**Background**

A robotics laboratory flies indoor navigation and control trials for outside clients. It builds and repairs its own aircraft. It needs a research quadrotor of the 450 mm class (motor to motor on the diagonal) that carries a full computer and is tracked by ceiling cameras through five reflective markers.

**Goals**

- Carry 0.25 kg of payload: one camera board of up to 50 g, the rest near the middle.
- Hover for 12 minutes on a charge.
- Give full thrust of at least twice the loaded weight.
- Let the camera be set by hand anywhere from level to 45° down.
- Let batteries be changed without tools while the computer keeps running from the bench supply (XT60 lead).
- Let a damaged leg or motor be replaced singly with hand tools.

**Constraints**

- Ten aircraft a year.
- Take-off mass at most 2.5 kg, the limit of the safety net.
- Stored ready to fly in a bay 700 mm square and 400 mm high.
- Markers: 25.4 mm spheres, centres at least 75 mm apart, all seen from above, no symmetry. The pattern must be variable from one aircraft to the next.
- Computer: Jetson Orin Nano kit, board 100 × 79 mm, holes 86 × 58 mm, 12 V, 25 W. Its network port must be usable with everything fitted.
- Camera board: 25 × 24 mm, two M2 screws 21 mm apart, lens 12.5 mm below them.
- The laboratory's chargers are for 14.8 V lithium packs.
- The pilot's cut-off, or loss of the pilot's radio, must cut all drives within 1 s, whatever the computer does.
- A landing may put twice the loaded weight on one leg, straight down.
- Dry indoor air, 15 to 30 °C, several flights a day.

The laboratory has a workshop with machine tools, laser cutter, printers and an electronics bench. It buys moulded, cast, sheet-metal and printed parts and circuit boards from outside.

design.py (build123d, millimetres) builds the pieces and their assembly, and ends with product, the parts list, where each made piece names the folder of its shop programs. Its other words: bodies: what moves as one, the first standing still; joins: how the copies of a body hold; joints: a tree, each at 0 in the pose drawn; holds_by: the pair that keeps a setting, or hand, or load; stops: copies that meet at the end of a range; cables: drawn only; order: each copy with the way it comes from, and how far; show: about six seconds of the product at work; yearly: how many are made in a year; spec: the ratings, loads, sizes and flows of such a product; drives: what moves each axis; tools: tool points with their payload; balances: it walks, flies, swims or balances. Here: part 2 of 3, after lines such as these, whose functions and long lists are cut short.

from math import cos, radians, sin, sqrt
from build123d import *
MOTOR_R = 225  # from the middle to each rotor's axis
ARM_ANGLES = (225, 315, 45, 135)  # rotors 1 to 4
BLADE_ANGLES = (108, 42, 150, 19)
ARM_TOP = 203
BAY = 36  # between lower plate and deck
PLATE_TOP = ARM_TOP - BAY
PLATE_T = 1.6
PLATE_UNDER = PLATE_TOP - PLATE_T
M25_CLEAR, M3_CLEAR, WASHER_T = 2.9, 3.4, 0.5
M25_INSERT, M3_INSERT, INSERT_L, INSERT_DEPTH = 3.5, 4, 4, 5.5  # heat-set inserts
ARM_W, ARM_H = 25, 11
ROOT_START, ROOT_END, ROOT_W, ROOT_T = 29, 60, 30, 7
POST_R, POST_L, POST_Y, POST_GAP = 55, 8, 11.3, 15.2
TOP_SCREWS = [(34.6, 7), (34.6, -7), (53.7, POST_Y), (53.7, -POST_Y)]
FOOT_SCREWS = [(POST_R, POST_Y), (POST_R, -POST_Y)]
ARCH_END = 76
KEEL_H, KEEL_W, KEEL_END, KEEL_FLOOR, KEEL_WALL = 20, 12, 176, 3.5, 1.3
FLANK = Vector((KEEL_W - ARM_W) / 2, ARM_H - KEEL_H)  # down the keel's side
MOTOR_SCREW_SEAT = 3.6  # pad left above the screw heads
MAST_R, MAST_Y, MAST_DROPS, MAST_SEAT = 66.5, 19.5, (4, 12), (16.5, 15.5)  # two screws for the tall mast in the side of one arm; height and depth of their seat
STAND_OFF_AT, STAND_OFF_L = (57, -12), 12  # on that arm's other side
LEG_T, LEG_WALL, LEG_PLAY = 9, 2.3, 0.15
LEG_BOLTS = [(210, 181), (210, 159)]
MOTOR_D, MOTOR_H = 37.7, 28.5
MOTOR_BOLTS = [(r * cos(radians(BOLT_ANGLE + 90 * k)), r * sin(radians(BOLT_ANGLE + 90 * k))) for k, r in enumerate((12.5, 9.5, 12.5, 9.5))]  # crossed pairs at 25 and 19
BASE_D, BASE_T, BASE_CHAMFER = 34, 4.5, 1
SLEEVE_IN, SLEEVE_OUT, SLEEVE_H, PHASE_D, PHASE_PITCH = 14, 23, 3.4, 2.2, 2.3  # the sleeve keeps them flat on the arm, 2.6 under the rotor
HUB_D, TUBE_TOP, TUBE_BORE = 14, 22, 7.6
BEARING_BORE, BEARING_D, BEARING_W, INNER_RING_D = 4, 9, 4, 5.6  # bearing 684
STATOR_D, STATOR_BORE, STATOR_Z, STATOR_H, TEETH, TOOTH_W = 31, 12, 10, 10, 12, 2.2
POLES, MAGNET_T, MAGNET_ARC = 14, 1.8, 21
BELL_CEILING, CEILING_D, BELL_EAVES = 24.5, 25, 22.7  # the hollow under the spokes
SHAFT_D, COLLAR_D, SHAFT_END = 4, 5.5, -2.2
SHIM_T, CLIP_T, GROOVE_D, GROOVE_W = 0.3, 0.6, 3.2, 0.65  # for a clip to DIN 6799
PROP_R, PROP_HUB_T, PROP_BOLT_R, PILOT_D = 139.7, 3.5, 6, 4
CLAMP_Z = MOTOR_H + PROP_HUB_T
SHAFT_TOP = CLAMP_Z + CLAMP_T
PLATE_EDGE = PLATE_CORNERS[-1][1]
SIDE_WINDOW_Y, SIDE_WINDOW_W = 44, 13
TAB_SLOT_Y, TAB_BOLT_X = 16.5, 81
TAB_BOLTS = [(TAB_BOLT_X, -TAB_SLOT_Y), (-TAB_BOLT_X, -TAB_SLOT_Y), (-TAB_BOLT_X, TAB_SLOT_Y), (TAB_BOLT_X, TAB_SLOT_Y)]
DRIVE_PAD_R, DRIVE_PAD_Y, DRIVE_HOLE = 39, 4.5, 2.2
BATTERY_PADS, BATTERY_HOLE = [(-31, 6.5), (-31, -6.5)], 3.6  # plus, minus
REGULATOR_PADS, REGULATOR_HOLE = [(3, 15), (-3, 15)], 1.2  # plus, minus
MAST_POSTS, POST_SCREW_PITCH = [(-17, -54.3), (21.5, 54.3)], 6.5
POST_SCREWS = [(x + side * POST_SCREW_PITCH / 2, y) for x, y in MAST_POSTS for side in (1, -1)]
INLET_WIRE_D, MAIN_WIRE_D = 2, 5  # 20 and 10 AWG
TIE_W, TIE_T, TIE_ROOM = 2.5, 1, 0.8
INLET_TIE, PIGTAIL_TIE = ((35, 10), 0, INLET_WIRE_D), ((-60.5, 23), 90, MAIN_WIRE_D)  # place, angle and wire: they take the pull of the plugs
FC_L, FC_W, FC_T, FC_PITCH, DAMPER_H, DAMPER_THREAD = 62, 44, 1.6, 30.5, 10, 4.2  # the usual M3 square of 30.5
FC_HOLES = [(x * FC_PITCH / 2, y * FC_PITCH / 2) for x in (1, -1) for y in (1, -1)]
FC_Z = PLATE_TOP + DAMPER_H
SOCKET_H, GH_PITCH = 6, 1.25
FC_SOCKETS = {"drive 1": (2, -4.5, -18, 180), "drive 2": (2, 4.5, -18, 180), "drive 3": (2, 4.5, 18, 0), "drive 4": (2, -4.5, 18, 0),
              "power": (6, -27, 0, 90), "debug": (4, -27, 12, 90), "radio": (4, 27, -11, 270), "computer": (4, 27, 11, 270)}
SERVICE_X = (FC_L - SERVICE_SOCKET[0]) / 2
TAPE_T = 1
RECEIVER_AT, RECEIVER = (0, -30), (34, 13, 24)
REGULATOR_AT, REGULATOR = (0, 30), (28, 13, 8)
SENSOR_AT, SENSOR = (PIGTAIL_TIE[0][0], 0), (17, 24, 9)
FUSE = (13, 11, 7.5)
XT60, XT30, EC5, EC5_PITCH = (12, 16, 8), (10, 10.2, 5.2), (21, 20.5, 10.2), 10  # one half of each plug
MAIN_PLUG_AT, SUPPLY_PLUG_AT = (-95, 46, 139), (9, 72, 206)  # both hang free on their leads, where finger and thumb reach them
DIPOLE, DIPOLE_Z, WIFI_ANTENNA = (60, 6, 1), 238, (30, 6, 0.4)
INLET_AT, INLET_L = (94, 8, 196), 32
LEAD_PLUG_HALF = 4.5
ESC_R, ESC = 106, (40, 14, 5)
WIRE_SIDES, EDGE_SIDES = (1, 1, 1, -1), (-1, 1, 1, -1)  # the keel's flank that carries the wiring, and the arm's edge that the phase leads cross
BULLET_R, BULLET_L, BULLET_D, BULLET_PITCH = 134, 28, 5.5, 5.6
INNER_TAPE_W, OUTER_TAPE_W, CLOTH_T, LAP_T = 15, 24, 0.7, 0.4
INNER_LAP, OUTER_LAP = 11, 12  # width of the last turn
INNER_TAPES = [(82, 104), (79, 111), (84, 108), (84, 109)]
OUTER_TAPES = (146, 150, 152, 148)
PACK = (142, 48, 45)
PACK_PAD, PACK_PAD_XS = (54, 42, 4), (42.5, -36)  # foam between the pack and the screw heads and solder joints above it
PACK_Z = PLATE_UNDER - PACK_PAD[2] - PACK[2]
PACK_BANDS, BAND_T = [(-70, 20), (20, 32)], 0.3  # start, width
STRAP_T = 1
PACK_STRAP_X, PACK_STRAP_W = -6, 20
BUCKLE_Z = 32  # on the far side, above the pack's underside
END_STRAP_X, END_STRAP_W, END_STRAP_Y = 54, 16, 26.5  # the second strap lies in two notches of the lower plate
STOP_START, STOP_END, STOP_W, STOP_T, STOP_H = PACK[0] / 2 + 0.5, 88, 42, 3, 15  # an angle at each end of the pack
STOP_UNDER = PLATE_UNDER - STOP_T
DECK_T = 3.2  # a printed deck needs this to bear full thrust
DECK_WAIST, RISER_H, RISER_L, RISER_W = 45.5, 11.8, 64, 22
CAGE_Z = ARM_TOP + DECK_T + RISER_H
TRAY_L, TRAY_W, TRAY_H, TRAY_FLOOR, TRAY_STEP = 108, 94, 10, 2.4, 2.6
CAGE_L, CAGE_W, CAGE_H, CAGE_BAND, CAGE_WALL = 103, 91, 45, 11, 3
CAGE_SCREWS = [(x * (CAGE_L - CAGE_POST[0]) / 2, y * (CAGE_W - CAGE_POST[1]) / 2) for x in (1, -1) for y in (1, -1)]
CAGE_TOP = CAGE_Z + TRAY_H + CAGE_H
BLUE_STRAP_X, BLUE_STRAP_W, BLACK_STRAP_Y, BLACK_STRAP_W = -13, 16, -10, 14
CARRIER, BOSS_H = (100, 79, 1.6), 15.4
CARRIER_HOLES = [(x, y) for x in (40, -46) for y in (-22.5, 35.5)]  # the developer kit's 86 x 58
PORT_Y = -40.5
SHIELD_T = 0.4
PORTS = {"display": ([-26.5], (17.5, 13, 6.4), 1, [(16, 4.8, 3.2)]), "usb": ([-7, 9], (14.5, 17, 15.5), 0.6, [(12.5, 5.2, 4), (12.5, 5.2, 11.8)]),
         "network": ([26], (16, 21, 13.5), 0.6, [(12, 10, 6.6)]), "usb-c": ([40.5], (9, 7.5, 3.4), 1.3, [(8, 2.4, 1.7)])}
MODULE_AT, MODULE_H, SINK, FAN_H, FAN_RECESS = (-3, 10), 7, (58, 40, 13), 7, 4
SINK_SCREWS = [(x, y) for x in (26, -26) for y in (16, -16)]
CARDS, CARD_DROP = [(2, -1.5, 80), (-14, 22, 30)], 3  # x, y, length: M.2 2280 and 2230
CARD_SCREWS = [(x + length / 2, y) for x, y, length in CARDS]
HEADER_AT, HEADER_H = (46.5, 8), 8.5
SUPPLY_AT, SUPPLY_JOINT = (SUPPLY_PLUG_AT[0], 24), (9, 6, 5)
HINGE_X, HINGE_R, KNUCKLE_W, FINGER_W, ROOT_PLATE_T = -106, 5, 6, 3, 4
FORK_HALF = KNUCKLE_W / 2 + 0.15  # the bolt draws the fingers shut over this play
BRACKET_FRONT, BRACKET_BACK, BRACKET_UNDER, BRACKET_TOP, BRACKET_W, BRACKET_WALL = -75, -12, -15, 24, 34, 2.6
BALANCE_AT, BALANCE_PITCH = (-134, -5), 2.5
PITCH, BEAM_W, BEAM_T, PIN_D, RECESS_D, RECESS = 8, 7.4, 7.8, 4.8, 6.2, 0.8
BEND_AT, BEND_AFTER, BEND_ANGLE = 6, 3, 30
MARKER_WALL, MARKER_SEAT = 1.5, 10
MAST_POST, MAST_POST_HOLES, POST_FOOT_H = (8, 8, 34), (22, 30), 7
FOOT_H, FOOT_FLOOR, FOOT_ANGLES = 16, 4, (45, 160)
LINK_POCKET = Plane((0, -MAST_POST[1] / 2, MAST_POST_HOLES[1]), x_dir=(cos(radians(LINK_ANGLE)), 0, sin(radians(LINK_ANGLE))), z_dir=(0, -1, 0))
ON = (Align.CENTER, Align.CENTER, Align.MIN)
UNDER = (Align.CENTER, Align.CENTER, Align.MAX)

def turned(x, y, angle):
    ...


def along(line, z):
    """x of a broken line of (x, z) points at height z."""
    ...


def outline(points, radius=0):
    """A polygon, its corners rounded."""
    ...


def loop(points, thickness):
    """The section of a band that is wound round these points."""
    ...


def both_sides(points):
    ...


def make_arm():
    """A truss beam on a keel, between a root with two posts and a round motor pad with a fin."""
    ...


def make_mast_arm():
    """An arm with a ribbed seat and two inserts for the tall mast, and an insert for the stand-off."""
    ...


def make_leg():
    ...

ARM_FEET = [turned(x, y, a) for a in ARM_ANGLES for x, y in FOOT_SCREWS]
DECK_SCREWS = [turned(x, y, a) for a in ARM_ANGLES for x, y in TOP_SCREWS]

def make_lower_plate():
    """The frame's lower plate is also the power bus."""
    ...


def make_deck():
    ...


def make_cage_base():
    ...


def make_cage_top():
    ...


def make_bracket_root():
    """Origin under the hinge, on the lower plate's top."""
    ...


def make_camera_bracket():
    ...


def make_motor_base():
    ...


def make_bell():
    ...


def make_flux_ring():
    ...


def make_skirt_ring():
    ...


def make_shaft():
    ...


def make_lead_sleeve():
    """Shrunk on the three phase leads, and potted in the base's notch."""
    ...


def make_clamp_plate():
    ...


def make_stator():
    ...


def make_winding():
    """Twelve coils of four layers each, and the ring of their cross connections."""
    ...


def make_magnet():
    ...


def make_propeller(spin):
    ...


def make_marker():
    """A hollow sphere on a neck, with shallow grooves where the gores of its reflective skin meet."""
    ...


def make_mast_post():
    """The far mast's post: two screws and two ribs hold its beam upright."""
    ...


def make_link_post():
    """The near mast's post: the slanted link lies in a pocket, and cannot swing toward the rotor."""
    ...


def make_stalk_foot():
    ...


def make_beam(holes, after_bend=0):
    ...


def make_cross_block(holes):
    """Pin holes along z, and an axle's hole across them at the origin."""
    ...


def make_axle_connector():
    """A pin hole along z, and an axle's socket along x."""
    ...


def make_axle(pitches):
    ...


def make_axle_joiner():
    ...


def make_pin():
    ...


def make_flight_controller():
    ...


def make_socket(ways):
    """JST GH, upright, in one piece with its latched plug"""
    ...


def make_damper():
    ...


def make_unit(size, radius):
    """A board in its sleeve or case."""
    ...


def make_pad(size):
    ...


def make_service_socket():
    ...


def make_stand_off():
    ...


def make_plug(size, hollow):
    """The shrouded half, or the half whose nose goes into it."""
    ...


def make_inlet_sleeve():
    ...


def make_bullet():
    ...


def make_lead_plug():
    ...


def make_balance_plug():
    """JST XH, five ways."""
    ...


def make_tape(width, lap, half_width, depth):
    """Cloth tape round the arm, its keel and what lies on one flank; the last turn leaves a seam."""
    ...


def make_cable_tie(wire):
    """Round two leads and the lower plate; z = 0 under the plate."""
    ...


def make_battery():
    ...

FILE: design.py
def make_pack_band(width):
    with BuildPart(mode=Mode.PRIVATE) as band:
        with BuildSketch(Plane.YZ):
            with Locations((0, PACK[2] / 2)):
                RectangleRounded(PACK[1], PACK[2], 2)
                RectangleRounded(PACK[1] - 2 * BAND_T, PACK[2] - 2 * BAND_T, 2 - BAND_T, mode=Mode.SUBTRACT)
        extrude(amount=width)
    return band.part


def make_battery_strap():
    """Under the pack, up round both rims of the lower plate, down through its windows and across: 298 round.
    Its tail is pulled through the buckle and folded back under the pack, where some 70 of it close on the hooks."""
    rim, top, half = SIDE_WINDOW_Y + SIDE_WINDOW_W / 2, PLATE_UNDER - PACK_Z, PACK[1] / 2
    path = both_sides([(half, 0), (PLATE_EDGE, top), (PLATE_EDGE, top + PLATE_T), (rim, top + PLATE_T), (rim, top - 1), (rim - 2, PACK[2])])
    with BuildPart() as strap:
        with BuildSketch(Plane.YZ):
            add(loop(path, 2 * STRAP_T))
            add(outline([(2 - half, -5), (PLATE_EDGE + 5, -5), (PLATE_EDGE + 5, BUCKLE_Z), (2 - half, BUCKLE_Z)]), mode=Mode.INTERSECT)
            add(loop(path, STRAP_T))
            with Locations((along(path, BUCKLE_Z) + 3, BUCKLE_Z)):
                Circle(2)  # the buckle, in one piece with the strap
        extrude(amount=PACK_STRAP_W)
    return strap.part


def make_end_strap():
    """Under the pack and over the lower plate, in the notches of its rims."""
    top = PLATE_UNDER - PACK_Z
    with BuildPart() as strap:
        with BuildSketch(Plane.YZ):
            add(loop(both_sides([(PACK[1] / 2, 0), (END_STRAP_Y, top), (END_STRAP_Y, top + PLATE_T)]), STRAP_T))
            with Locations((0, -STRAP_T - 0.8)):
                SlotOverall(17, 2)  # the fold at its buckle
        extrude(amount=END_STRAP_W)
    return strap.part


def make_battery_stop():
    """An angle under the lower plate; its slots let it be set against the pack's end. z = 0 under the plate."""
    with BuildPart() as stop:
        with BuildSketch(Plane.XZ):
            add(outline([(STOP_START, 0), (STOP_END, 0), (STOP_END, -STOP_T), (STOP_START + STOP_T, -STOP_T), (STOP_START + STOP_T, -STOP_H), (STOP_START, -STOP_H)]))
        extrude(amount=STOP_W / 2, both=True)
        with BuildSketch():
            with Locations((TAB_BOLT_X, 0)), GridLocations(0, 2 * TAB_SLOT_Y, 1, 2):
                SlotOverall(M3_CLEAR + 4, M3_CLEAR)
        extrude(amount=-STOP_T, mode=Mode.SUBTRACT)
    return stop.part


def make_blue_strap():
    """Round cage and deck from front to back; z = 0 under the deck."""
    top, lip = CAGE_TOP - ARM_TOP, CAGE_Z + TRAY_H - ARM_TOP
    with BuildPart() as strap:
        with BuildSketch(Plane.YZ):
            add(loop(both_sides([(TRAY_W / 2, 0), (TRAY_W / 2, lip), (CAGE_W / 2, top)]), STRAP_T))
            with Locations((CAGE_W / 2 - 9, top + STRAP_T + 0.8)):
                SlotOverall(17, 2)  # the fold at its buckle
            add(outline([(-TRAY_W / 2 - 0.9, 0.5), (-TRAY_W / 2 + 1, -17), (-TRAY_W / 2 + 2, -17), (-TRAY_W / 2 + 0.2, -0.5)]))
        extrude(amount=BLUE_STRAP_W)
    return strap.part


def make_black_strap():
    """Round cage and deck from side to side, over the blue one."""
    top, tray = CAGE_TOP - ARM_TOP, CAGE_Z - ARM_TOP
    right = [(DECK_WAIST + 1, 0), (TRAY_L / 2, tray + 1), (TRAY_L / 2, tray + TRAY_H), (CAGE_L / 2, top)]
    crossing = (BLUE_STRAP_X + BLUE_STRAP_W, BLUE_STRAP_X)
    with BuildPart() as strap:
        with BuildSketch(Plane.XZ):
            add(loop([*right, *[(x, top + STRAP_T) for x in crossing], *[(-x, z) for x, z in reversed(right)], *[(x, -STRAP_T) for x in reversed(crossing)]], STRAP_T))
        extrude(amount=-BLACK_STRAP_W)
    return strap.part


def make_carrier():
    with BuildPart() as carrier:
        with BuildSketch():
            RectangleRounded(*CARRIER[:2], 3)
            with Locations(*CARRIER_HOLES):
                Circle(1.4, mode=Mode.SUBTRACT)
        extrude(amount=CARRIER[2])
        with Locations((*HEADER_AT, CARRIER[2])):
            Box(5, 51, 2.5, align=ON)  # the 40 pin header
            with GridLocations(2.54, 2.54, 2, 20):
                Box(0.64, 0.64, HEADER_H, align=ON)
        with Locations((-44, 0, CARRIER[2]), (-44, 19, CARRIER[2])):
            Box(5, 16, 4, align=ON)  # camera sockets
        with Locations((-42, PORT_Y + 7, CARRIER[2])):
            Box(9, 14, 11, align=ON)  # barrel jack
            with Locations(Plane((0, -7, 6.4), z_dir=(0, -1, 0))):
                Cylinder(3.2, 10, align=UNDER, mode=Mode.SUBTRACT)
        # the sockets' black bodies, with their mouths and tongues
        for xs, (wide, deep, high), radius, mouths in PORTS.values():
            for x in xs:
                front = Plane((x, PORT_Y + SHIELD_T, CARRIER[2]), x_dir=(1, 0, 0), z_dir=(0, -1, 0))
                with BuildSketch(front):
                    RectangleRounded(wide - 2 * SHIELD_T, high - SHIELD_T, radius, align=(Align.CENTER, Align.MIN))
                extrude(amount=2 * SHIELD_T - deep)
                with BuildSketch(front):
                    for mouth_w, mouth_h, z in mouths:
                        with Locations((0, z)):
                            Rectangle(mouth_w - 1, mouth_h - 0.8)
                            if mouth_h < 6:
                                Rectangle(mouth_w - 2.4, mouth_h / 4, mode=Mode.SUBTRACT)
                extrude(amount=-0.7 * deep, mode=Mode.SUBTRACT)
        with Locations(SUPPLY_AT):
            Box(*SUPPLY_JOINT, align=UNDER)
        with Locations(*[(x - length / 2 - 3, y) for x, y, length in CARDS]):
            Box(6, 22, CARD_DROP + 1.5, align=UNDER)  # card sockets
        with Locations(*CARD_SCREWS):
            Cylinder(2.5, CARD_DROP, align=UNDER)
            Cylinder(1, 2 * CARD_DROP, mode=Mode.SUBTRACT)
    return carrier.part


def make_shield(port):
    """The metal shell over a socket, with its mouths toward -y."""
    _, (wide, deep, high), radius, mouths = PORTS[port]
    with BuildPart() as shield:
        with BuildSketch(Plane.XZ) as section:
            Rectangle(wide, high, align=(Align.CENTER, Align.MIN))
            fillet(section.vertices().group_by(Axis.Y)[-1], radius)
        extrude(amount=-deep)
        with Locations((0, deep / 2)):
            Box(wide - 2 * SHIELD_T, deep - 2 * SHIELD_T, high - SHIELD_T, align=ON, mode=Mode.SUBTRACT)
        with BuildSketch(Plane.XZ):
            for mouth_w, mouth_h, z in mouths:
                with Locations((0, z)):
                    RectangleRounded(mouth_w, mouth_h, min(radius, 1))
            if port == "network":
                with GridLocations(wide - 5, 0, 2, 1), Locations((0, 1.6)):
                    Rectangle(3.4, 2)  # its two lamps
        extrude(amount=-SHIELD_T, mode=Mode.SUBTRACT)
        if port in ("display", "usb"):
            with Locations((0, 5, high)), GridLocations(wide / 2.4, 0, 2, 1), GridLocations(2.2, 0, 2, 1):
                Box(0.6, 6, SHIELD_T, align=UNDER, mode=Mode.SUBTRACT)  # slits of its spring tongues
    return shield.part


def make_module():
    with BuildPart() as module:
        with Locations((0, -22)):
            Box(72, 5, MODULE_H - 1.5, align=ON)  # its edge socket
        with Locations((0, 0, MODULE_H - 3.4)):
            Box(69.6, 45, 1.2, align=ON)
            Box(30, 30, 3.4, align=ON)
        with Locations(*SINK_SCREWS):
            Cylinder(2.2, MODULE_H, align=ON)
            Hole(1)
    return module.part


def make_heat_sink():
    with BuildPart() as sink:
        Box(*SINK, align=ON)
        with Locations((0, 0, 3)), GridLocations(0, 3.2, 1, 12):
            Box(SINK[0], 2.2, SINK[2], align=ON, mode=Mode.SUBTRACT)
        with Locations(*SINK_SCREWS):
            Cylinder(2.4, SINK[2], align=ON)
            Hole(1.1)
    return sink.part


def make_fan():
    with BuildPart() as fan:
        with BuildSketch():
            RectangleRounded(*SINK[:2], 2)
            with Locations((6, 0)):
                Circle(17, mode=Mode.SUBTRACT)
        extrude(amount=FAN_H)
        with Locations((6, 0, 0.5)):
            Cylinder(8, FAN_H - 1, align=ON)
            with PolarLocations(12.5, 9):
                Box(12, 1, FAN_H - 2, rotation=(0, 0, 20), align=ON)
        with Locations(*[(x, y, FAN_H) for x, y in SINK_SCREWS]):
            CounterBoreHole(1.1, 2.2, FAN_RECESS)
    return fan.part


def make_card(length):
    """An M.2 card under the carrier"""
    with BuildPart() as card:
        Box(length, 22, 0.8, align=UNDER)
        Box(length - 14, 16, 2, align=UNDER)
        with Locations((length / 2, 0)):
            Hole(1.1)
    return card.part


# ================================================================ standard parts

def make_screw(d, length, head_d, head_h, key, domed=False):
    with BuildPart() as screw:
        Cylinder(head_d / 2, head_h, align=ON)
        if domed:
            chamfer(screw.edges().sort_by(Axis.Z)[-1], head_h * 0.7)
        Cylinder(d / 2, length, align=UNDER)
        with BuildSketch(Plane.XY.offset(head_h)):
            RegularPolygon(key / 2, 6, major_radius=False)
        extrude(amount=-head_h * 0.55, mode=Mode.SUBTRACT)
    return screw.part


def make_nut(locking=False):
    with BuildPart() as nut:
        with BuildSketch():
            RegularPolygon(2.75, 6, major_radius=False)
        extrude(amount=2.4)
        if locking:
            Cylinder(2.5, 4, align=ON)
        Hole(1.5)
    return nut.part


def make_ring(bore, d, height, align=ON):
    with BuildPart() as ring:
        Cylinder(d / 2, height, align=align)
        Hole(bore / 2)
    return ring.part


def make_clip():
    with BuildPart() as clip:
        with BuildSketch():
            Circle(3.5)
            Circle(GROOVE_D / 2, mode=Mode.SUBTRACT)
            add(outline([(0, -1.35), (1, -1.35), (4, -2.4), (4, 2.4), (1, 1.35), (0, 1.35)]), mode=Mode.SUBTRACT)
        extrude(amount=CLIP_T)
    return clip.part


# ================================================================ places

def facing(origin, z, x=None):
    return Plane(origin, x_dir=x, z_dir=z).location


def spot(place, *point):
    return tuple((place * Pos(*point)).position)


def way(place, *direction):
    return tuple(Vector(spot(place, *direction)) - place.position)


UP, DOWN, NEAR, FAR, LEFT, RIGHT = (0, 0, 1), (0, 0, -1), (0, -1, 0), (0, 1, 0), (-1, 0, 0), (1, 0, 0)
FLIP = Rot(180, 0, 0)
FLOORS = [Rot(0, 0, a) for a in ARM_ANGLES]  # x along the arm, z from the floor
ARMS = [place * Pos(0, 0, ARM_TOP) for place in FLOORS]
MOTORS = [place * Pos(MOTOR_R, 0, 0) for place in ARMS]
ROTORS = [Pos(motor.position) * Rot(0, 0, a) for motor, a in zip(MOTORS, BLADE_ANGLES)]
BOLT_SIDES = (1, -1, 1, -1)  # the side of each leg on which the heads lie
BEARING_ZS = (0, TUBE_TOP - BEARING_W)
COMPUTER = Pos(0, 0, CAGE_Z + BOSS_H)
PORT_ROW = COMPUTER * Pos(0, PORT_Y, CARRIER[2])
MODULE = COMPUTER * Pos(*MODULE_AT, CARRIER[2])
UNIT_Z = PLATE_TOP + TAPE_T
SENSOR_SIDE, SENSOR_Z = SENSOR_AT[0] + SENSOR[0] / 2, UNIT_Z + SENSOR[2] / 2
MAIN_PLUG, SUPPLY_PLUG = facing(MAIN_PLUG_AT, NEAR, UP), facing(SUPPLY_PLUG_AT, DOWN, RIGHT)  # where their two halves meet
ON_FLANK = facing((0, (ARM_W + KEEL_W) / 4, -(ARM_H + KEEL_H) / 2), (0, -FLANK.Y, FLANK.X), RIGHT)  # x along the arm, y down the flank, z out of it
FLANKS = [place * (ON_FLANK if side > 0 else Rot(0, 0, 180) * ON_FLANK * Rot(0, 0, 180)) for place, side in zip(ARMS, WIRE_SIDES)]
TAPE_TURNS = [Rot(0, 0, 0 if side > 0 else 180) for side in WIRE_SIDES]
WIFI_ANTENNAS = [facing((32, TRAY_W / 2, CAGE_Z + TRAY_H / 2), FAR, RIGHT), facing((-TRAY_L / 2, -27, CAGE_Z + TRAY_H / 2), LEFT, FAR)]
STAND_OFF = ARMS[1] * facing((STAND_OFF_AT[0], -ROOT_W / 2, STAND_OFF_AT[1]), NEAR, RIGHT)
INLET = facing(INLET_AT, RIGHT, UP)
HINGE = Pos(HINGE_X, 0, PLATE_TOP + HINGE_R)
BALANCE = Pos(*BALANCE_AT, PLATE_TOP + HINGE_R + BRACKET_UNDER + 3)
LEAD_PLUGS = [facing((-17, -62, 183), RIGHT, UP), facing((27, -58, 185), RIGHT, UP), facing((69, 18, 225), UP, RIGHT)]
TAB_TOPS = [PLATE_TOP + BEAM_T, PLATE_TOP + ROOT_PLATE_T + BEAM_T, PLATE_TOP + ROOT_PLATE_T, PLATE_TOP]
FEET = [Pos(*TAB_BOLTS[k], PLATE_TOP + k * ROOT_PLATE_T) * Rot(0, 0, FOOT_ANGLES[k]) for k in (0, 1)]
POSTS = [Pos(x, y, PLATE_TOP) for x, y in MAST_POSTS]
SEAT = BEAM_T - RECESS  # the floor of a beam's recess
# the near mast: a slanted link, an upright beam and a cross block behind its top
NEAR_LINK = POSTS[0] * LINK_POCKET.location
NEAR_BEAM = facing(spot(NEAR_LINK, 2 * PITCH, 0, BEAM_T), NEAR, UP)
NEAR_BLOCK = facing(spot(NEAR_BEAM, 5 * PITCH, 2 * PITCH, -BEAM_T), NEAR, RIGHT)
# the far mast: one long beam and an axle connector
FAR_BEAM = facing(spot(POSTS[1], 0, MAST_POST[1] / 2, MAST_POST_HOLES[0] - PITCH), FAR, UP)
FAR_CONNECTOR = FAR_BEAM * Pos(12 * PITCH, 0, -BEAM_T)
ANTENNA = facing((MAST_POSTS[1][0] + BEAM_W / 2, FAR_BEAM.position.Y + BEAM_T / 2, DIPOLE_Z), RIGHT, UP)
# the tall mast on the side of arm 2: a straight beam, a bent one, a link and a cross block
TALL_BEAM = ARMS[1] * facing((MAST_R, MAST_Y, -MAST_DROPS[1]), FAR, UP)
BENT_BEAM = TALL_BEAM * Pos(6 * PITCH, 0, -BEAM_T)
BEND_END = BENT_BEAM * Pos(BEND_AT * PITCH, 0) * Pos(*turned(BEND_AFTER * PITCH, 0, -BEND_ANGLE)) * Rot(0, 0, -90)
TALL_BLOCK = BEND_END * Pos(PITCH, 0)
MAST_SEATS = [NEAR_LINK, FAR_BEAM * Pos(PITCH, 0), FAR_BEAM * Pos(2 * PITCH, 0), TALL_BEAM, TALL_BEAM * Pos(PITCH, 0)]
# each axle's lower end, and its length in pitches
STALKS = [(FEET[0] * Pos(2 * PITCH, 0, FOOT_FLOOR), 9), (FEET[1] * Pos(2 * PITCH, 0, FOOT_FLOOR), 9),
          (NEAR_BLOCK * Pos(0, -5.5, BEAM_T / 2) * Rot(-90, 0, 0), 4), (TALL_BLOCK * Pos(0, -1.5, BEAM_T / 2) * Rot(-90, 0, 0), 2),
          (FAR_CONNECTOR * Pos(PITCH, 0, BEAM_T / 2) * Rot(0, 90, 0), 5)]


if __name__ == "__main__":
    arm, leg, marker, foot = make_arm(), make_leg(), make_marker(), make_stalk_foot()
    base, bell, flux_ring, skirt, shaft, clamp = make_motor_base(), make_bell(), make_flux_ring(), make_skirt_ring(), make_shaft(), make_clamp_plate()
    stator, winding, magnet, clip, sleeve = make_stator(), make_winding(), make_magnet(), make_clip(), make_lead_sleeve()
    clockwise, anticlockwise = make_propeller(-1), make_propeller(1)
    inner_ring, outer_ring = make_ring(BEARING_BORE, INNER_RING_D, BEARING_W), make_ring(INNER_RING_D + 0.2, BEARING_D, BEARING_W)
    shim, washer, small_washer = make_ring(SHAFT_D, COLLAR_D, SHIM_T, UNDER), make_ring(3.2, 7, WASHER_T), make_ring(3.2, 6, WASHER_T)
    insert_25, insert_3 = make_ring(2.5, M25_INSERT, INSERT_L, UNDER), make_ring(3, M3_INSERT, INSERT_L, UNDER)
    frame_screw, deck_screw, cage_screw = make_screw(2.5, 6, 4.7, 1.4, 1.5, True), make_screw(2.5, 8, 4.7, 1.4, 1.5, True), make_screw(2.2, 16, 4.2, 1.8, 1.2, True)
    button_5, button_8, button_10, button_12, button_16, button_20, button_25 = (make_screw(3, length, 5.7, 1.65, 2, True) for length in (5, 8, 10, 12, 16, 20, 25))
    cap_12, cap_16, cap_18, cap_20 = (make_screw(3, length, 5.5, 3, 2.5) for length in (12, 16, 18, 20))
    nut, lock_nut, damper, pin, bullet, lead_plug = make_nut(), make_nut(True), make_damper(), make_pin(), make_bullet(), make_lead_plug()
    esc, pack_pad, stop, link, long_axle = make_unit(ESC, 1.5), make_pad(PACK_PAD), make_battery_stop(), make_beam(3), make_axle(9)
    inner_tape, outer_tape = make_tape(INNER_TAPE_W, INNER_LAP, ESC[1] / 2, ESC[2]), make_tape(OUTER_TAPE_W, OUTER_LAP, BULLET_PITCH + BULLET_D / 2, BULLET_D)
    wifi_antenna = make_pad(WIFI_ANTENNA)
    sockets = {ways: make_socket(ways) for ways in (2, 4, 6)}
    on_fc = lambda ways: [Pos(x, y, FC_Z + FC_T) * Rot(0, 0, a) * sockets[n] for n, x, y, a in FC_SOCKETS.values() if n == ways]
    shields = lambda port: [PORT_ROW * Pos(x, 0) * make_shield(port) for x in PORTS[port][0]]
    mounting_tape, sink_screw, card_screw = make_pad((24, 11, TAPE_T)), make_screw(2, 20, 3.8, 2, 1.5), make_screw(2, 4, 3.8, 2, 1.5)
    assembly = Compound(children=[
        Pos(0, 0, PLATE_UNDER) * make_lower_plate(),  # Lower plate-1
        ARMS[0] * arm,  # White arm-1
        ARMS[1] * make_mast_arm(),  # Mast arm-1
        *[place * arm for place in ARMS[2:]],  # Black arm
        *[place * leg for place in FLOORS],  # Leg
        Pos(0, 0, ARM_TOP) * make_deck(),  # Deck-1
        *[place * Pos(x, y) * insert_25 for place in ARMS for x, y in TOP_SCREWS],  # Frame insert
        *[place * Pos(x, y, -BAY) * FLIP * insert_25 for place in ARMS for x, y in FOOT_SCREWS],  # Frame insert
        *[Pos(x, y, PLATE_TOP) * FLIP * insert_25 for x, y in POST_SCREWS],  # Frame insert
        *[COMPUTER * Pos(x, y) * insert_25 for x, y in CARRIER_HOLES],  # Frame insert
        *[Pos(x, y, ARM_TOP + DECK_T) * deck_screw for x, y in DECK_SCREWS],  # Deck screw
        *[Pos(x, y, PLATE_UNDER) * FLIP * frame_screw for x, y in ARM_FEET + POST_SCREWS],  # Frame screw
        *[COMPUTER * Pos(x, y, CARRIER[2]) * frame_screw for x, y in CARRIER_HOLES],  # Frame screw
        *[place * facing((x, s * LEG_T / 2, z), (0, s, 0)) * cap_16 for place, s in zip(FLOORS, BOLT_SIDES) for x, z in LEG_BOLTS],  # Bolt M3x16
        *[place * facing((x, -s * LEG_T / 2, z), (0, -s, 0)) * lock_nut for place, s in zip(FLOORS, BOLT_SIDES) for x, z in LEG_BOLTS],  # Lock nut
        *[place * base for place in MOTORS],  # Motor base
        *[place * Pos(x, y, -MOTOR_SCREW_SEAT) * FLIP * button_8 for place in MOTORS for x, y in MOTOR_BOLTS],  # Motor screw
        *[place * Pos(0, 0, STATOR_Z) * stator for place in MOTORS],  # Stator
        *[place * Pos(0, 0, STATOR_Z) * winding for place in MOTORS],  # Winding
        *[place * sleeve for place in MOTORS],  # Lead sleeve
        *[place * Pos(0, 0, z) * outer_ring for place in MOTORS for z in BEARING_ZS],  # Bearing outer ring
        *[place * Pos(0, 0, z) * inner_ring for place in ROTORS for z in BEARING_ZS],  # Bearing inner ring
        *[place * shaft for place in ROTORS],  # Shaft
        *[place * bell for place in ROTORS],  # Bell
        *[place * flux_ring for place in ROTORS],  # Flux ring
        *[place * skirt for place in ROTORS],  # Skirt ring
        *[place * Rot(0, 0, k * 360 / POLES) * Pos(0, 0, STATOR_Z) * magnet for place in ROTORS for k in range(POLES)],  # Magnet
        *[place * shim for place in ROTORS],  # Shim
        *[place * Pos(0, 0, -SHIM_T - CLIP_T) * clip for place in ROTORS],  # Shaft clip
        *[place * Pos(0, 0, MOTOR_H) * clockwise for place in ROTORS[0::2]],  # Clockwise propeller
        *[place * Pos(0, 0, MOTOR_H) * anticlockwise for place in ROTORS[1::2]],  # Anticlockwise propeller
        *[place * Pos(0, 0, CLAMP_Z) * clamp for place in ROTORS],  # Clamp plate
        *[place * Pos(x, 0, SHAFT_TOP) * button_10 for place in ROTORS for x in (PROP_BOLT_R, -PROP_BOLT_R)],  # Propeller screw
        *[place * Pos(ESC_R, 0) * esc for place in FLANKS],  # Speed controller
        *[place * facing((BULLET_R, k * BULLET_PITCH, BULLET_D / 2), RIGHT) * bullet for place in FLANKS for k in (-1, 0, 1)],  # Phase connector
        *[place * Pos(r + INNER_TAPE_W / 2, 0) * turn * inner_tape for place, turn, starts in zip(ARMS, TAPE_TURNS, INNER_TAPES) for r in starts],  # Inner tape
        *[place * Pos(r + OUTER_TAPE_W / 2, 0) * turn * outer_tape for place, turn, r in zip(ARMS, TAPE_TURNS, OUTER_TAPES)],  # Outer tape
        *[Pos(x, y, PLATE_TOP) * damper for x, y in FC_HOLES],  # Damper
        *[Pos(x, y, PLATE_UNDER) * FLIP * button_5 for x, y in FC_HOLES],  # Damper screw
        *[Pos(x, y, FC_Z + FC_T) * button_5 for x, y in FC_HOLES],  # Damper screw
        Pos(0, 0, FC_Z) * make_flight_controller(),  # Flight controller-1
        *on_fc(2),  # Drive socket
        *on_fc(4),  # Data socket
        *on_fc(6),  # Power socket
        Pos(SERVICE_X, 0, FC_Z + FC_T) * make_service_socket(),  # Service socket-1
        *[Pos(*at, PLATE_TOP) * Rot(0, 0, a) * mounting_tape for at, a in ((RECEIVER_AT, 0), (REGULATOR_AT, 0), (SENSOR_AT, 90))],  # Mounting tape
        Pos(*RECEIVER_AT, UNIT_Z) * make_unit(RECEIVER, 1.5),  # Receiver-1
        ANTENNA * make_pad(DIPOLE),  # Antenna-1
        STAND_OFF * make_stand_off(),  # Stand-off-1
        Pos(*REGULATOR_AT, UNIT_Z) * make_unit(REGULATOR, 1.5),  # Regulator-1
        Pos(*SENSOR_AT, UNIT_Z) * make_unit(SENSOR, 0.5),  # Power module-1
        Pos(SENSOR_SIDE + FUSE[0] / 2, BATTERY_PADS[0][1], SENSOR_Z - FUSE[2] / 2) * make_unit(FUSE, 0.5),  # Main fuse-1
        Pos(*INLET_TIE[0], PLATE_UNDER) * Rot(0, 0, INLET_TIE[1]) * make_cable_tie(INLET_WIRE_D),  # Cable tie-1
        Pos(*PIGTAIL_TIE[0], PLATE_UNDER) * Rot(0, 0, PIGTAIL_TIE[1]) * make_cable_tie(MAIN_WIRE_D),  # Pigtail tie-1
        MAIN_PLUG * Pos(0, 0, -EC5[0]) * make_plug(EC5, True),  # Power plug-1
        MAIN_PLUG * Pos(0, 0, EC5[0]) * FLIP * make_plug(EC5, False),  # Battery plug-1
        SUPPLY_PLUG * Pos(0, 0, -XT30[0]) * make_plug(XT30, True),  # Computer plug-1
        SUPPLY_PLUG * Pos(0, 0, XT30[0]) * FLIP * make_plug(XT30, False),  # Regulator plug-1
        INLET * make_inlet_sleeve(),  # Inlet fuse-1
        INLET * make_plug(XT60, True),  # Inlet plug-1
        *[place * lead_plug for place in LEAD_PLUGS],  # Lead plug
        BALANCE * make_balance_plug(),  # Balance plug-1
        *[Pos(x, 0, PLATE_UNDER - PACK_PAD[2]) * pack_pad for x in PACK_PAD_XS],  # Battery pad
        Pos(0, 0, PACK_Z) * make_battery(),  # Battery-1
        Pos(PACK_BANDS[0][0], 0, PACK_Z) * make_pack_band(PACK_BANDS[0][1]),  # Narrow pack band-1
        Pos(PACK_BANDS[1][0], 0, PACK_Z) * make_pack_band(PACK_BANDS[1][1]),  # Wide pack band-1
        Pos(PACK_STRAP_X, 0, PACK_Z) * make_battery_strap(),  # Battery strap-1
        Pos(END_STRAP_X, 0, PACK_Z) * make_end_strap(),  # End strap-1
        *[Pos(0, 0, PLATE_UNDER) * Rot(0, 0, a) * stop for a in (0, 180)],  # Battery stop
        Pos(0, 0, CAGE_Z) * make_cage_base(),  # Cage base-1
        Pos(0, 0, CAGE_Z + TRAY_H) * make_cage_top(),  # Cage top-1
        *[Pos(x, y, CAGE_Z) * FLIP * cage_screw for x, y in CAGE_SCREWS],  # Cage screw
        Pos(BLUE_STRAP_X, 0, ARM_TOP) * make_blue_strap(),  # Blue strap-1
        Pos(0, BLACK_STRAP_Y, ARM_TOP) * make_black_strap(),  # Black strap-1
        COMPUTER * make_carrier(),  # Carrier board-1
        MODULE * make_module(),  # Processor module-1
        MODULE * Pos(0, 0, MODULE_H) * make_heat_sink(),  # Heat sink-1
        MODULE * Pos(0, 0, MODULE_H + SINK[2]) * make_fan(),  # Fan-1
        *[MODULE * Pos(x, y, MODULE_H + SINK[2] + FAN_H - FAN_RECESS) * sink_screw for x, y in SINK_SCREWS],  # Cooler screw
        COMPUTER * Pos(*CARDS[0][:2], -CARD_DROP) * make_card(CARDS[0][2]),  # Storage card-1
        COMPUTER * Pos(*CARDS[1][:2], -CARD_DROP) * make_card(CARDS[1][2]),  # Wireless card-1
        *[place * wifi_antenna for place in WIFI_ANTENNAS],  # Wireless antenna
        *[COMPUTER * Pos(x, y, -CARD_DROP - 0.8) * FLIP * card_screw for x, y in CARD_SCREWS],  # Card screw
        *shields("display"),  # Display socket
        *shields("usb"),  # USB socket
        *shields("network"),  # Network socket
        *shields("usb-c"),  # USB-C socket
        Pos(HINGE_X, 0, PLATE_TOP) * make_bracket_root(),  # Bracket root-1
        HINGE * make_camera_bracket(),  # Camera bracket-1
        HINGE * facing((0, -FORK_HALF - FINGER_W, 0), NEAR) * cap_18,  # Bolt M3x18
        HINGE * facing((0, FORK_HALF + FINGER_W, 0), FAR) * lock_nut,  # Lock nut
        *[place * foot for place in FEET],  # Stalk foot
        Pos(*TAB_BOLTS[0], STOP_UNDER - WASHER_T) * FLIP * button_20,  # Tab screw M3x20-1
        Pos(*TAB_BOLTS[1], STOP_UNDER - WASHER_T) * FLIP * button_25,  # Tab screw M3x25-1
        Pos(*TAB_BOLTS[2], STOP_UNDER - WASHER_T) * FLIP * button_16,  # Tab screw M3x16-1
        Pos(*TAB_BOLTS[3], STOP_UNDER - WASHER_T) * FLIP * button_12,  # Tab screw M3x12-1
        *[Pos(x, y, STOP_UNDER) * FLIP * washer for x, y in TAB_BOLTS],  # Washer
        *[Pos(*at, z) * washer for at, z in zip(TAB_BOLTS, TAB_TOPS)],  # Washer
        *[Pos(*at, z + WASHER_T) * lock_nut for at, z in zip(TAB_BOLTS, TAB_TOPS)],  # Tab nut
        POSTS[0] * make_link_post(),  # Link post-1
        POSTS[1] * make_mast_post(),  # Mast post-1
        *[place * insert_3 for place in (*MAST_SEATS, STAND_OFF)],  # Mast insert
        *[place * Pos(0, 0, SEAT) * small_washer for place in (*MAST_SEATS, NEAR_BEAM)],  # Small washer
        *[place * Pos(0, 0, SEAT + WASHER_T) * cap_12 for place in MAST_SEATS],  # Bolt M3x12
        NEAR_LINK * link,  # Black link-1
        NEAR_BEAM * make_beam(6),  # Near beam-1
        NEAR_BEAM * Pos(0, 0, SEAT + WASHER_T) * cap_20,  # Bolt M3x20-1
        NEAR_BEAM * Pos(0, 0, -BEAM_T) * FLIP * washer,  # Washer
        NEAR_BEAM * Pos(0, 0, -BEAM_T - WASHER_T) * FLIP * nut,  # Nut-1
        NEAR_BLOCK * make_cross_block(2),  # Red cross block-1
        FAR_BEAM * make_beam(13),  # Far beam-1
        FAR_CONNECTOR * make_axle_connector(),  # Axle connector-1
        TALL_BEAM * make_beam(9),  # Tall beam-1
        BENT_BEAM * make_beam(BEND_AT + 1, BEND_AFTER),  # Bent beam-1
        BEND_END * Pos(0, 0, -BEAM_T) * link,  # Red link-1

        TALL_BLOCK * make_cross_block(4),  # Yellow cross block-1
        *[place * pin for place in (NEAR_BEAM * Pos(5 * PITCH, 0), FAR_BEAM * Pos(12 * PITCH, 0), TALL_BEAM * Pos(6 * PITCH, 0), TALL_BEAM * Pos(7 * PITCH, 0), BEND_END)],  # Blue pin
        TALL_BLOCK * Pos(PITCH, 0) * pin,  # Red pin-1
        *[place * long_axle for place, _ in STALKS[:2]],  # Red axle
        STALKS[2][0] * make_axle(STALKS[2][1]),  # Near axle-1
        NEAR_BLOCK * Pos(0, BEAM_W / 2, BEAM_T / 2) * Rot(-90, 0, 0) * make_axle_joiner(),  # Axle joiner-1
        STALKS[3][0] * make_axle(STALKS[3][1]),  # Short axle-1
        STALKS[4][0] * make_axle(STALKS[4][1]),  # Far axle-1
        *[place * Pos(0, 0, pitches * PITCH + MARKER_SEAT) * marker for place, pitches in STALKS],  # Marker
    ])


# ================================================================ the product

def some(name, first, count=1):
    return [f"{name}-{first + k}" for k in range(count)]


def of_arm(k, name, count=1, start=0):
    """The copies of a piece that belong to arm k."""
    return some(name, start + k * count + 1, count)


def put(copies, direction=None, travel=20):
    copies = [copies] if isinstance(copies, str) else copies
    return {"put": copies, "from": direction, "travel": travel} if direction else {"put": copies}


def wind(copies):
    return {"put": copies, "in_place": "wound"}


def group(name, *steps):
    return {"group": name, "steps": list(steps)}


def cable(d, colour, start, leaves, through, end, arrives, place=Location(), start_on="frame"):
    """A lead from start to end; at each point between them it runs midway between the way from the last point and the way to the next."""
    points = [Vector(p) for p in (start, *through, end)]
    ways = [Vector(leaves), *[(b - a).normalized() + (c - b).normalized() for a, b, c in zip(points, points[1:], points[2:])], Vector(arrives)]
    return {"d": d, "finish": f"{colour} plastic", "through": [["frame" if k else start_on, spot(place, *p), way(place, *w.normalized())] for k, (p, w) in enumerate(zip(points, ways))]}


def into_socket(name, d, colour, start, leaves, through, aside=0):
    _, x, y, angle = FC_SOCKETS[name]
    dx, dy = turned(aside, 0, angle)
    return cable(d, colour, start, leaves, through, (x + dx, y + dy, FC_Z + FC_T + SOCKET_H), DOWN)


def plug_end(k, side):
    """One end of an in-line plug, and the way out of it."""
    return spot(LEAD_PLUGS[k], 0, 0, side * LEAD_PLUG_HALF), way(LEAD_PLUGS[k], 0, 0, side)


def into_plug(k, side, d, colour, start, leaves, through):
    end, out = plug_end(k, side)
    return cable(d, colour, start, leaves, through, end, -Vector(out))


ARM_NAMES = ["White arm-1", "Mast arm-1", *some("Black arm", 1, 2)]
PROPELLERS = ["Clockwise propeller-1", "Anticlockwise propeller-1", "Clockwise propeller-2", "Anticlockwise propeller-2"]
SHIELDS = ["Display socket-1", *some("USB socket", 1, 2), "Network socket-1", "USB-C socket-1"]
SOCKETS = [*some("Drive socket", 1, 4), *some("Data socket", 1, 3), "Power socket-1", "Service socket-1"]
AXLES = ["Red axle-1", "Red axle-2", "Near axle-1", "Short axle-1", "Far axle-1"]
FORK = ["Camera bracket-1", "Bracket root-1"]
RED, BLUE, TEAL = "#c8281e", "#2f6fa8", "#2a9d9a"
POLARITY = ((1, RED), (-1, "black"))
ESC_IN, ESC_OUT = ESC_R - ESC[0] / 2, ESC_R + ESC[0] / 2


def motor_rotor(k):
    return [*[f"{name}-{k + 1}" for name in ("Bell", "Shaft", "Flux ring", "Skirt ring", "Shim", "Shaft clip")], *of_arm(k, "Magnet", POLES), *of_arm(k, "Bearing inner ring", 2)]


def motor_copies(k):
    return [*[f"{name}-{k + 1}" for name in ("Motor base", "Stator", "Winding", "Lead sleeve")], *of_arm(k, "Bearing outer ring", 2), *motor_rotor(k)]


def rotor_copies(k):
    return [PROPELLERS[k], *motor_rotor(k), f"Clamp plate-{k + 1}", *of_arm(k, "Propeller screw", 2)]


def arm_joins(k):
    n, name = k + 1, ARM_NAMES[k]
    return [*[[copy, name, "press"] for copy in of_arm(k, "Frame insert", 4) + of_arm(k, "Frame insert", 2, 16)],  # knurled and melted in
            *[[tape, copy, "glue"] for tape in of_arm(k, "Inner tape", 2) for copy in (name, f"Speed controller-{n}")],
            [f"Outer tape-{n}", name, "glue"], *[[f"Outer tape-{n}", copy, "glue"] for copy in of_arm(k, "Phase connector", 3)]]


def arm_steps(k):
    n, side, flank = k + 1, way(FLOORS[k], 0, BOLT_SIDES[k], 0), way(FLANKS[k], *UP)
    return group(f"arm {n}", put(ARM_NAMES[k]), put(of_arm(k, "Frame insert", 4), UP), put(of_arm(k, "Frame insert", 2, 16), DOWN),
                 *([put(some("Mast insert", 4, 2), way(TALL_BEAM, *UP)), *[put(copy, way(STAND_OFF, *UP)) for copy in ("Mast insert-6", "Stand-off-1")]] if n == 2 else []),
                 put(motor_copies(k), UP), put(of_arm(k, "Motor screw", 4), DOWN, 55), put(f"Leg-{n}", DOWN, 50),
                 put(of_arm(k, "Bolt M3x16", 2), side, 25), put(of_arm(k, "Lock nut", 2), tuple(-Vector(side))),
                 put(f"Speed controller-{n}", flank), wind(of_arm(k, "Inner tape", 2)),
                 *[put(copy, flank) for copy in of_arm(k, "Phase connector", 3)], wind([f"Outer tape-{n}"]))


def on_flank(k, x, up, out):
    """A point on the wired flank of arm k, in the arm's coordinates."""
    _, y, z = spot(ON_FLANK, x, -up, out)
    return x, WIRE_SIDES[k] * y, z


def arm_cables(k):
    """Supply from the bus to the speed controller, and three phases on, over the arm's edge and through the sleeve to the winding."""
    side, edge = WIRE_SIDES[k], EDGE_SIDES[k]
    leads = [cable(2.6, colour, (DRIVE_PAD_R, s * DRIVE_PAD_Y, 1.4 - BAY), (1, 0, 0.3), [(POST_R + 5, s * 2.5 + side * 2, -28), (ARCH_END, s * 1.5 + side * 8, s * side * 0.7 - 21.8)],
                   on_flank(k, ESC_IN, s * side * 1.5 - 3.5, ESC[2] / 2), RIGHT, ARMS[k]) for s, colour in POLARITY]
    for s in (-1, 0, 1):
        y, level = -edge * s * PHASE_PITCH, SLEEVE_H / 2
        if side == edge:
            below = [on_flank(k, KEEL_END - 3.5, s * 4, 2)]
        else:
            below = [on_flank(k, 169 - s, s * 4 - 1, 3.2), (176 - 2.4 * s, side * 3, -24.5), (180.5 - 2.4 * s, edge * 9, -19.5)]
        leads.append(cable(PHASE_D, "black", on_flank(k, ESC_OUT, s * 5, ESC[2] / 2), RIGHT, [], on_flank(k, BULLET_R, s * BULLET_PITCH, BULLET_D / 2), RIGHT, ARMS[k]))
        leads.append(cable(PHASE_D, "black", on_flank(k, BULLET_R + BULLET_L, s * BULLET_PITCH, BULLET_D / 2), RIGHT,
                           [*below, (184.5 - 2.6 * s, edge * 17, -6), (189 - 2.2 * s, edge * 12.5 + y / 3, 2.5)], (MOTOR_R - SLEEVE_OUT, y, level), RIGHT, ARMS[k]))
        leads[-1]["through"] += cable(PHASE_D, "black", (MOTOR_R - SLEEVE_IN - 1, y, level), RIGHT, [], (MOTOR_R - 9, y, STATOR_Z - 3), (0.3, 0, 1), ARMS[k])["through"]
    return leads


def inlet_lead(side, colour):
    """From the plug through the fuse's sleeve, down under the cable tie, and on to the regulator."""
    tie = (INLET_TIE[0][0], INLET_TIE[0][1] - side * 1.3, PLATE_TOP + INLET_WIRE_D / 2)
    points = [(spot(INLET, 0, side * 1.3, 3), LEFT), (spot(INLET, 0, side * 1.3, -INLET_L), LEFT), ((tie[0] + TIE_W, *tie[1:]), LEFT), ((tie[0] - TIE_W, *tie[1:]), LEFT),
              ((24 - side * 1.3, 20, PLATE_TOP + 3), FAR), ((REGULATOR[0] / 2, REGULATOR_AT[1] - side * 1.3, REGULATOR_Z), LEFT)]
    return {"d": INLET_WIRE_D, "finish": f"{colour} plastic", "through": [["frame", p, w] for p, w in points]}


def pigtail(side, colour):
    """From the power module, down under its cable tie, and in a free loop to the plug."""
    (x, y), z = PIGTAIL_TIE[0], PLATE_TOP + MAIN_WIRE_D / 2
    x += side * (MAIN_WIRE_D + 0.2) / 2
    reach, radius = MAIN_PLUG_AT[1] + EC5[0] + 2, (x - MAIN_PLUG_AT[0]) / 2
    points = [((x, SENSOR[1] / 2, z + 0.6), FAR), ((x, y - TIE_W, z), FAR), ((x, y + 2 * TIE_W, z), FAR), ((x + 1, reach, 157 + side * 2), (0, 0.9, -0.45)),
              ((x - radius, reach + radius, 146 + side * 4), (-1, 0, -0.3)), (spot(MAIN_PLUG, side * EC5_PITCH / 2, 0, -EC5[0]), NEAR)]
    return {"d": MAIN_WIRE_D, "finish": f"{colour} plastic", "through": [["frame", p, w] for p, w in points]}


def from_esc(k):
    return spot(ARMS[k], *on_flank(k, ESC_IN, 2, ESC[2] / 2)), way(ARMS[k], *LEFT)


def under_arm(k):
    """A signal lead's way between the posts."""
    return [spot(ARMS[k], 72, WIRE_SIDES[k] * 9, -19.5), spot(ARMS[k], POST_R + 3, WIRE_SIDES[k] * 2, -22.5), spot(ARMS[k], 44, 0, -20)]


def from_card(y):
    """One of the wireless card's two coaxial sockets."""
    return spot(COMPUTER, CARD_SCREWS[1][0] - 4, CARDS[1][1] + y, -CARD_DROP - 1.2)


PACK_END, REGULATOR_Z = -PACK[0] / 2, UNIT_Z + REGULATOR[2] / 2

# Rails
#   14.8 V, 24 A in loaded hover, 66 A at full thrust, 102 A for a fraction of a second while all four rotors spin up: pack (195 A) > EC5 plug (120 A) > pigtail >
#     power module (150 A) > slow 100 A fuse, which bears 110 A for an hour > lower plate (110 A), on 10 AWG. Pulling the EC5 isolates the aircraft.
#   14.8 V, 16 A rated and 25 A peak each: lower plate > 35 A speed controllers 1 to 4 on 16 AWG > bullets > windings 1 to 4 on 18 AWG. No brakes or encoders: back-EMF.
#   12 V, 2.1 A: buck-boost regulator, fed through the lower plate's 4 A fuse or the bench inlet's 5 A fuse > XT30 > computer, which feeds its own fan with 5 V, 0.2 A.
#     It works down to 8 V; at the landing limit and peak current the bus keeps 14 - 85 A x 0.025 ohm = 11.9 V.
#   5 V, 0.4 A: power module > flight controller's power socket, with the volt and amp readings > receiver. On the bench the service socket feeds both, with the drives dead:
#     each of the two feeds comes in through a diode of its own.
#     A TVS array behind the service socket clamps its data pair and its 5 V.
#   3.3 V, 0.15 A: on the flight controller, for its processor, sensors, log memory, watchdog and arming gate.
# Signals
#   Drive sockets 1 to 4 <> speed controllers 1 to 4: two-way DShot, which returns each rotor's speed. The debug socket stays free.
#   Position from the room: two wireless antennas > coaxial leads > wireless card > the carrier's pin header > in-line plug > computer socket.
#   The pack has no protection board, which would cut the rotors in the air: the flight controller warns, and lands at 14 V.
#   Stop: dipole > coaxial lead > receiver > radio socket, with the serial line and the cut-off switch's servo pulses. On those the watchdog opens the gate of all four drive signals.
cables = [
    *[lead for k in range(4) for lead in arm_cables(k)],
    *[cable(MAIN_WIRE_D, colour, (PACK_END, 2, MAIN_PLUG_AT[2] + s * 3), LEFT, [], spot(MAIN_PLUG, s * EC5_PITCH / 2, 0, EC5[0]), FAR) for s, colour in POLARITY],
    *[pigtail(s, colour) for s, colour in POLARITY],
    *[cable(MAIN_WIRE_D, colour, (x, pad[1], SENSOR_Z - 1.5), (1, 0, -0.1), [], (*pad, PLATE_TOP + MAIN_WIRE_D / 2), (1, 0, -0.2))
      for (s, colour), x, pad in zip(POLARITY, (SENSOR_SIDE + FUSE[0], SENSOR_SIDE), BATTERY_PADS)],
    *[cable(1.2, RED if k == 2 else "black", spot(BALANCE, 3.75, k * BALANCE_PITCH, 2.1), RIGHT, [(-121, -10.5 + k * 1.3, 163.5), (-100, -13 + k * 1.3, 157)],
            (PACK_END, -14 + k * 1.3, PACK_Z + 26), RIGHT, start_on="camera bracket") for k in range(-2, 3)],
    *[cable(1.4, colour, (pad[0], REGULATOR_AT[1] - REGULATOR[1] / 2, REGULATOR_Z - 1), NEAR, [], (*pad, PLATE_TOP + 0.8), (0, -1, -0.6)) for (s, colour), pad in zip(POLARITY, REGULATOR_PADS)],
    *[inlet_lead(s, colour) for s, colour in POLARITY],
    *[cable(1.4, colour, (SUPPLY_AT[0] + s * 1.5, REGULATOR_AT[1] + REGULATOR[1] / 2, REGULATOR_Z + 1), FAR, [(SUPPLY_AT[0] + s * 2, 60, 177)], spot(SUPPLY_PLUG, s * 2.5, 0, XT30[0]), UP) for s, colour in POLARITY],
    *[cable(1.4, colour, spot(SUPPLY_PLUG, s * 2.5, 0, -XT30[0]), UP, [(SUPPLY_AT[0] + s * 2, 62, 230.5), spot(COMPUTER, SUPPLY_AT[0] + s * 1.5, TRAY_W / 2 - 3, -1.4)],
            spot(COMPUTER, SUPPLY_AT[0] + s * 1.5, SUPPLY_AT[1] + SUPPLY_JOINT[1] / 2, -2), NEAR) for s, colour in POLARITY],
    cable(0.8, "grey", from_card(7), FAR, [(2, 36, 227), (18, 37, 227.5), (24, 42, 231.7), (27, 47.5, 231)], spot(WIFI_ANTENNAS[0], 0, 0, WIFI_ANTENNA[2] + 0.4), (0.5, 0, -1)),
    cable(0.8, "grey", from_card(-7), (0, -1, -0.4), [(-8, 2, 225), (-40, -14, 226), (-48.5, -17, 231.7), (-54.5, -20, 231)], spot(WIFI_ANTENNAS[1], 0, 0, WIFI_ANTENNA[2] + 0.4), (0, -0.5, -1)),
    cable(1.1, "grey", (13, RECEIVER_AT[1] + 2, UNIT_Z + RECEIVER[2]), (0, 0.5, 1), [(13, -18, 198.5), (13, 10, 199), (13, 43, 199), (18, 52, 203), (25.5, 56, 205)],
          spot(ANTENNA, 3 - DIPOLE[0] / 2, 0, DIPOLE[2] + 0.5), (0, 0.4, 1)),
    into_plug(2, 1, 1.4, TEAL, spot(COMPUTER, HEADER_AT[0] + 1.3, 17, CARRIER[2] + HEADER_H), UP, [(53, 17, 250), (63, 17.5, 244)]),
    into_socket("computer", 1.4, TEAL, *plug_end(2, -1), [(66, 18, 206), (54, 18, 199), (42, 14, 197), (32, 11.5, 194)]),
    *[into_socket("power", 0.9, RED if y < -1 else "black", (SENSOR_AT[0] + 3, SENSOR_AT[1] + y, UNIT_Z + SENSOR[2]), UP, [(-51, y, 189), (-35, y, 193)], y)
      for y in ((k - 2.5) * GH_PITCH for k in range(6))],
    *[into_socket("radio", 0.9, colour, (10 + u, RECEIVER_AT[1] + RECEIVER[1] / 2, UNIT_Z + 21), FAR, [(14 + u * 0.7, -15 - u * 0.7, 191), (22, -11.5 - u, 191.5)], u)
      for u, colour in zip(((k - 1.5) * GH_PITCH for k in range(4)), (RED, "white", "yellow", "black"))],
    into_plug(0, -1, 1.4, BLUE, *from_esc(0), [(-40, -59, 184)]),
    into_socket("drive 1", 1.4, BLUE, *plug_end(0, 1), [(6, -56, 183), (17, -43, 188), (17, -33, 194), (7, -24, 196), (-2.5, -19, 193)]),
    into_plug(1, 1, 1.4, TEAL, *from_esc(1), [spot(ARMS[1], 77, 10, -20), spot(ARMS[1], 73, 0, -24), spot(ARMS[1], 70, -12, -20)]),
    into_socket("drive 2", 1.4, TEAL, *plug_end(1, -1), [(12, -53, 184), (10, -43, 191), (7, -32, 196), (5, -22, 194)]),
    into_socket("drive 3", 1.4, BLUE, *from_esc(2), [*under_arm(2), (22, 23, 191), (10, 19, 194)]),
    into_socket("drive 4", 1.4, BLUE, *from_esc(3), [*under_arm(3), (-22, 23, 191), (-10, 19, 194)]),
    cable(1, RED, spot(MODULE, -SINK[0] / 2, -10, MODULE_H + SINK[2] + 4), LEFT, [spot(MODULE, -37, -13, 20), spot(MODULE, -40, -20, 10)], spot(MODULE, -42, -22, 0), DOWN),
]

PALE, BLACK = "#dcdcd2 plastic", "#151517 plastic"
JETSON = "single-board computer Jetson Orin Nano, module on its carrier, 12 V 25 W"
COOLER = "heat sink with fan 5 V 1 W, for the Jetson module"
MOTOR = "brushless outrunner motor 3110, 780 rpm/V, 14.8 V 26 A, balanced, with sleeved leads"
INLET_LEAD = "bench supply lead with XT60 plug and sleeved 5 A fuse"


def made(folder, material, finish):
    return {"folder": folder, "material": material, "finish": finish}


def bought(name, material, finish, grams, **more):
    return {"bought": name, "material": material, "finish": finish, "grams": grams, **more}


def tapped(d, pitch, places, mouth, end):
    return [{"male": False, "d": d, "pitch": pitch, "from": [x, y, mouth], "to": [x, y, end]} for x, y in places]


def toy(name, finish, grams):
    return bought(f"Technic-type toy {name}", "ABS", finish, grams)


product = {
    "name": "Research quadrotor with motion-capture markers",
    "yearly": 10,
    "pieces": {
        "Lower plate": made("lower_plate", "FR4", BLACK),
        "Flight controller": made("flight_controller", "FR4", "#1c5a32 plastic"),
        "White arm": made("arm", "PA12", "#ece8d2 plastic"),
        "Black arm": made("arm", "PA12", "#222224 plastic"),
        "Mast arm": made("mast_arm", "PA12", "#222224 plastic"),
        "Leg": made("leg", "PA12", BLACK),
        "Deck": made("deck", "PETG", "#cfd0cc plastic"),
        "Cage base": made("cage_base", "PETG", PALE),
        "Cage top": made("cage_top", "PETG", PALE),
        "Bracket root": made("bracket_root", "PETG", PALE),
        "Camera bracket": made("camera_bracket", "PETG", PALE),
        "Mast post": made("mast_post", "PA12", BLACK),
        "Link post": made("link_post", "PA12", BLACK),
        "Stalk foot": made("stalk_foot", "PA12", BLACK),
        "Marker": made("marker", "PA12", "#d9d6d2 paint"),
        "Clamp plate": made("clamp_plate", "aluminium 6061-T6", "aluminium"),
        "Battery pad": made("battery_pad", "foam", "black foam"),
        "Battery stop": made("battery_stop", "PETG", PALE),
        "Motor base": bought(MOTOR, "aluminium 6061-T6", "aluminium", 9.5, threads=tapped(3, 0.5, MOTOR_BOLTS, 0, BASE_T)),
        "Stator": bought(MOTOR, "electrical steel M270-35A", "#3a4a3c paint", 20),
        "Winding": bought(MOTOR, "copper", "copper", 13.5),
        "Lead sleeve": bought(MOTOR, "PVC", "#2a2a2c plastic", 0.2),
        "Bell": bought(MOTOR, "aluminium 7075-T6", "aluminium", 6, threads=tapped(3, 0.5, [(PROP_BOLT_R, 0), (-PROP_BOLT_R, 0)], MOTOR_H, BELL_CEILING)),
        "Skirt ring": bought(MOTOR, "aluminium 6061-T6", "aluminium", 1.7),
        "Flux ring": bought(MOTOR, "mild steel S235", "black paint", 13.9),
        "Shaft": bought(MOTOR, "stainless steel 420", "stainless steel", 3.7),
        "Magnet": bought(MOTOR, "steel", "nickel", 0.8),  # sintered neodymium iron boron
        "Bearing outer ring": bought(MOTOR, "bearing steel 100Cr6", "steel", 0.7),
        "Bearing inner ring": bought(MOTOR, "bearing steel 100Cr6", "steel", 0.3),
        "Shim": bought(MOTOR, "brass C260", "brass", 0.03),
        "Shaft clip": bought(MOTOR, "spring steel", "blackened steel", 0.1),
        "Clockwise propeller": bought("propeller 11 x 4.2 inch, clockwise, carbon-filled polymer", "PA6-GF30", "#5c5857 plastic", 11),
        "Anticlockwise propeller": bought("propeller 11 x 4.2 inch, anticlockwise, carbon-filled polymer", "PA6-GF30", "#5c5857 plastic", 11),
        "Speed controller": bought("brushless speed controller 35 A, 14.8 V, two-way DShot, slim, sleeved, with leads", "FR4", BLACK, 15),
        "Phase connector": bought("bullet connector pair 3.5 mm, 40 A, sleeved", "brass C360", "#1f3fa0 plastic", 2.5),
        "Inner tape": bought("cloth tape 15 mm", "fabric", "#343436 fabric", 0.8),
        "Outer tape": bought("cloth tape 24 mm", "fabric", "#343436 fabric", 1.2),
        "Narrow pack band": bought("cloth tape 20 mm", "fabric", "#161618 fabric", 0.8),
        "Wide pack band": bought("cloth tape 32 mm", "fabric", "#161618 fabric", 1.2),
        "Mounting tape": bought("double-sided foam tape pad 24 x 11 x 1", "foam", "grey foam", 0.1),
        "Battery": bought("lithium-polymer battery 4S 14.8 V 6500 mAh 30C with balance lead", "aluminium", "#c4c2be plastic", 625),
        "Battery strap": bought("hook-and-loop battery strap 20 x 400 with buckle and non-slip face", "fabric", "#b8242a fabric", 8),
        "End strap": bought("hook-and-loop battery strap 16 x 300 with buckle and non-slip face", "fabric", "#b8242a fabric", 5),
        "Blue strap": bought("hook-and-loop strap 16 x 380", "fabric", "#6a7690 fabric", 6),
        "Black strap": bought("hook-and-loop strap 14 x 380", "fabric", "#343436 fabric", 5),
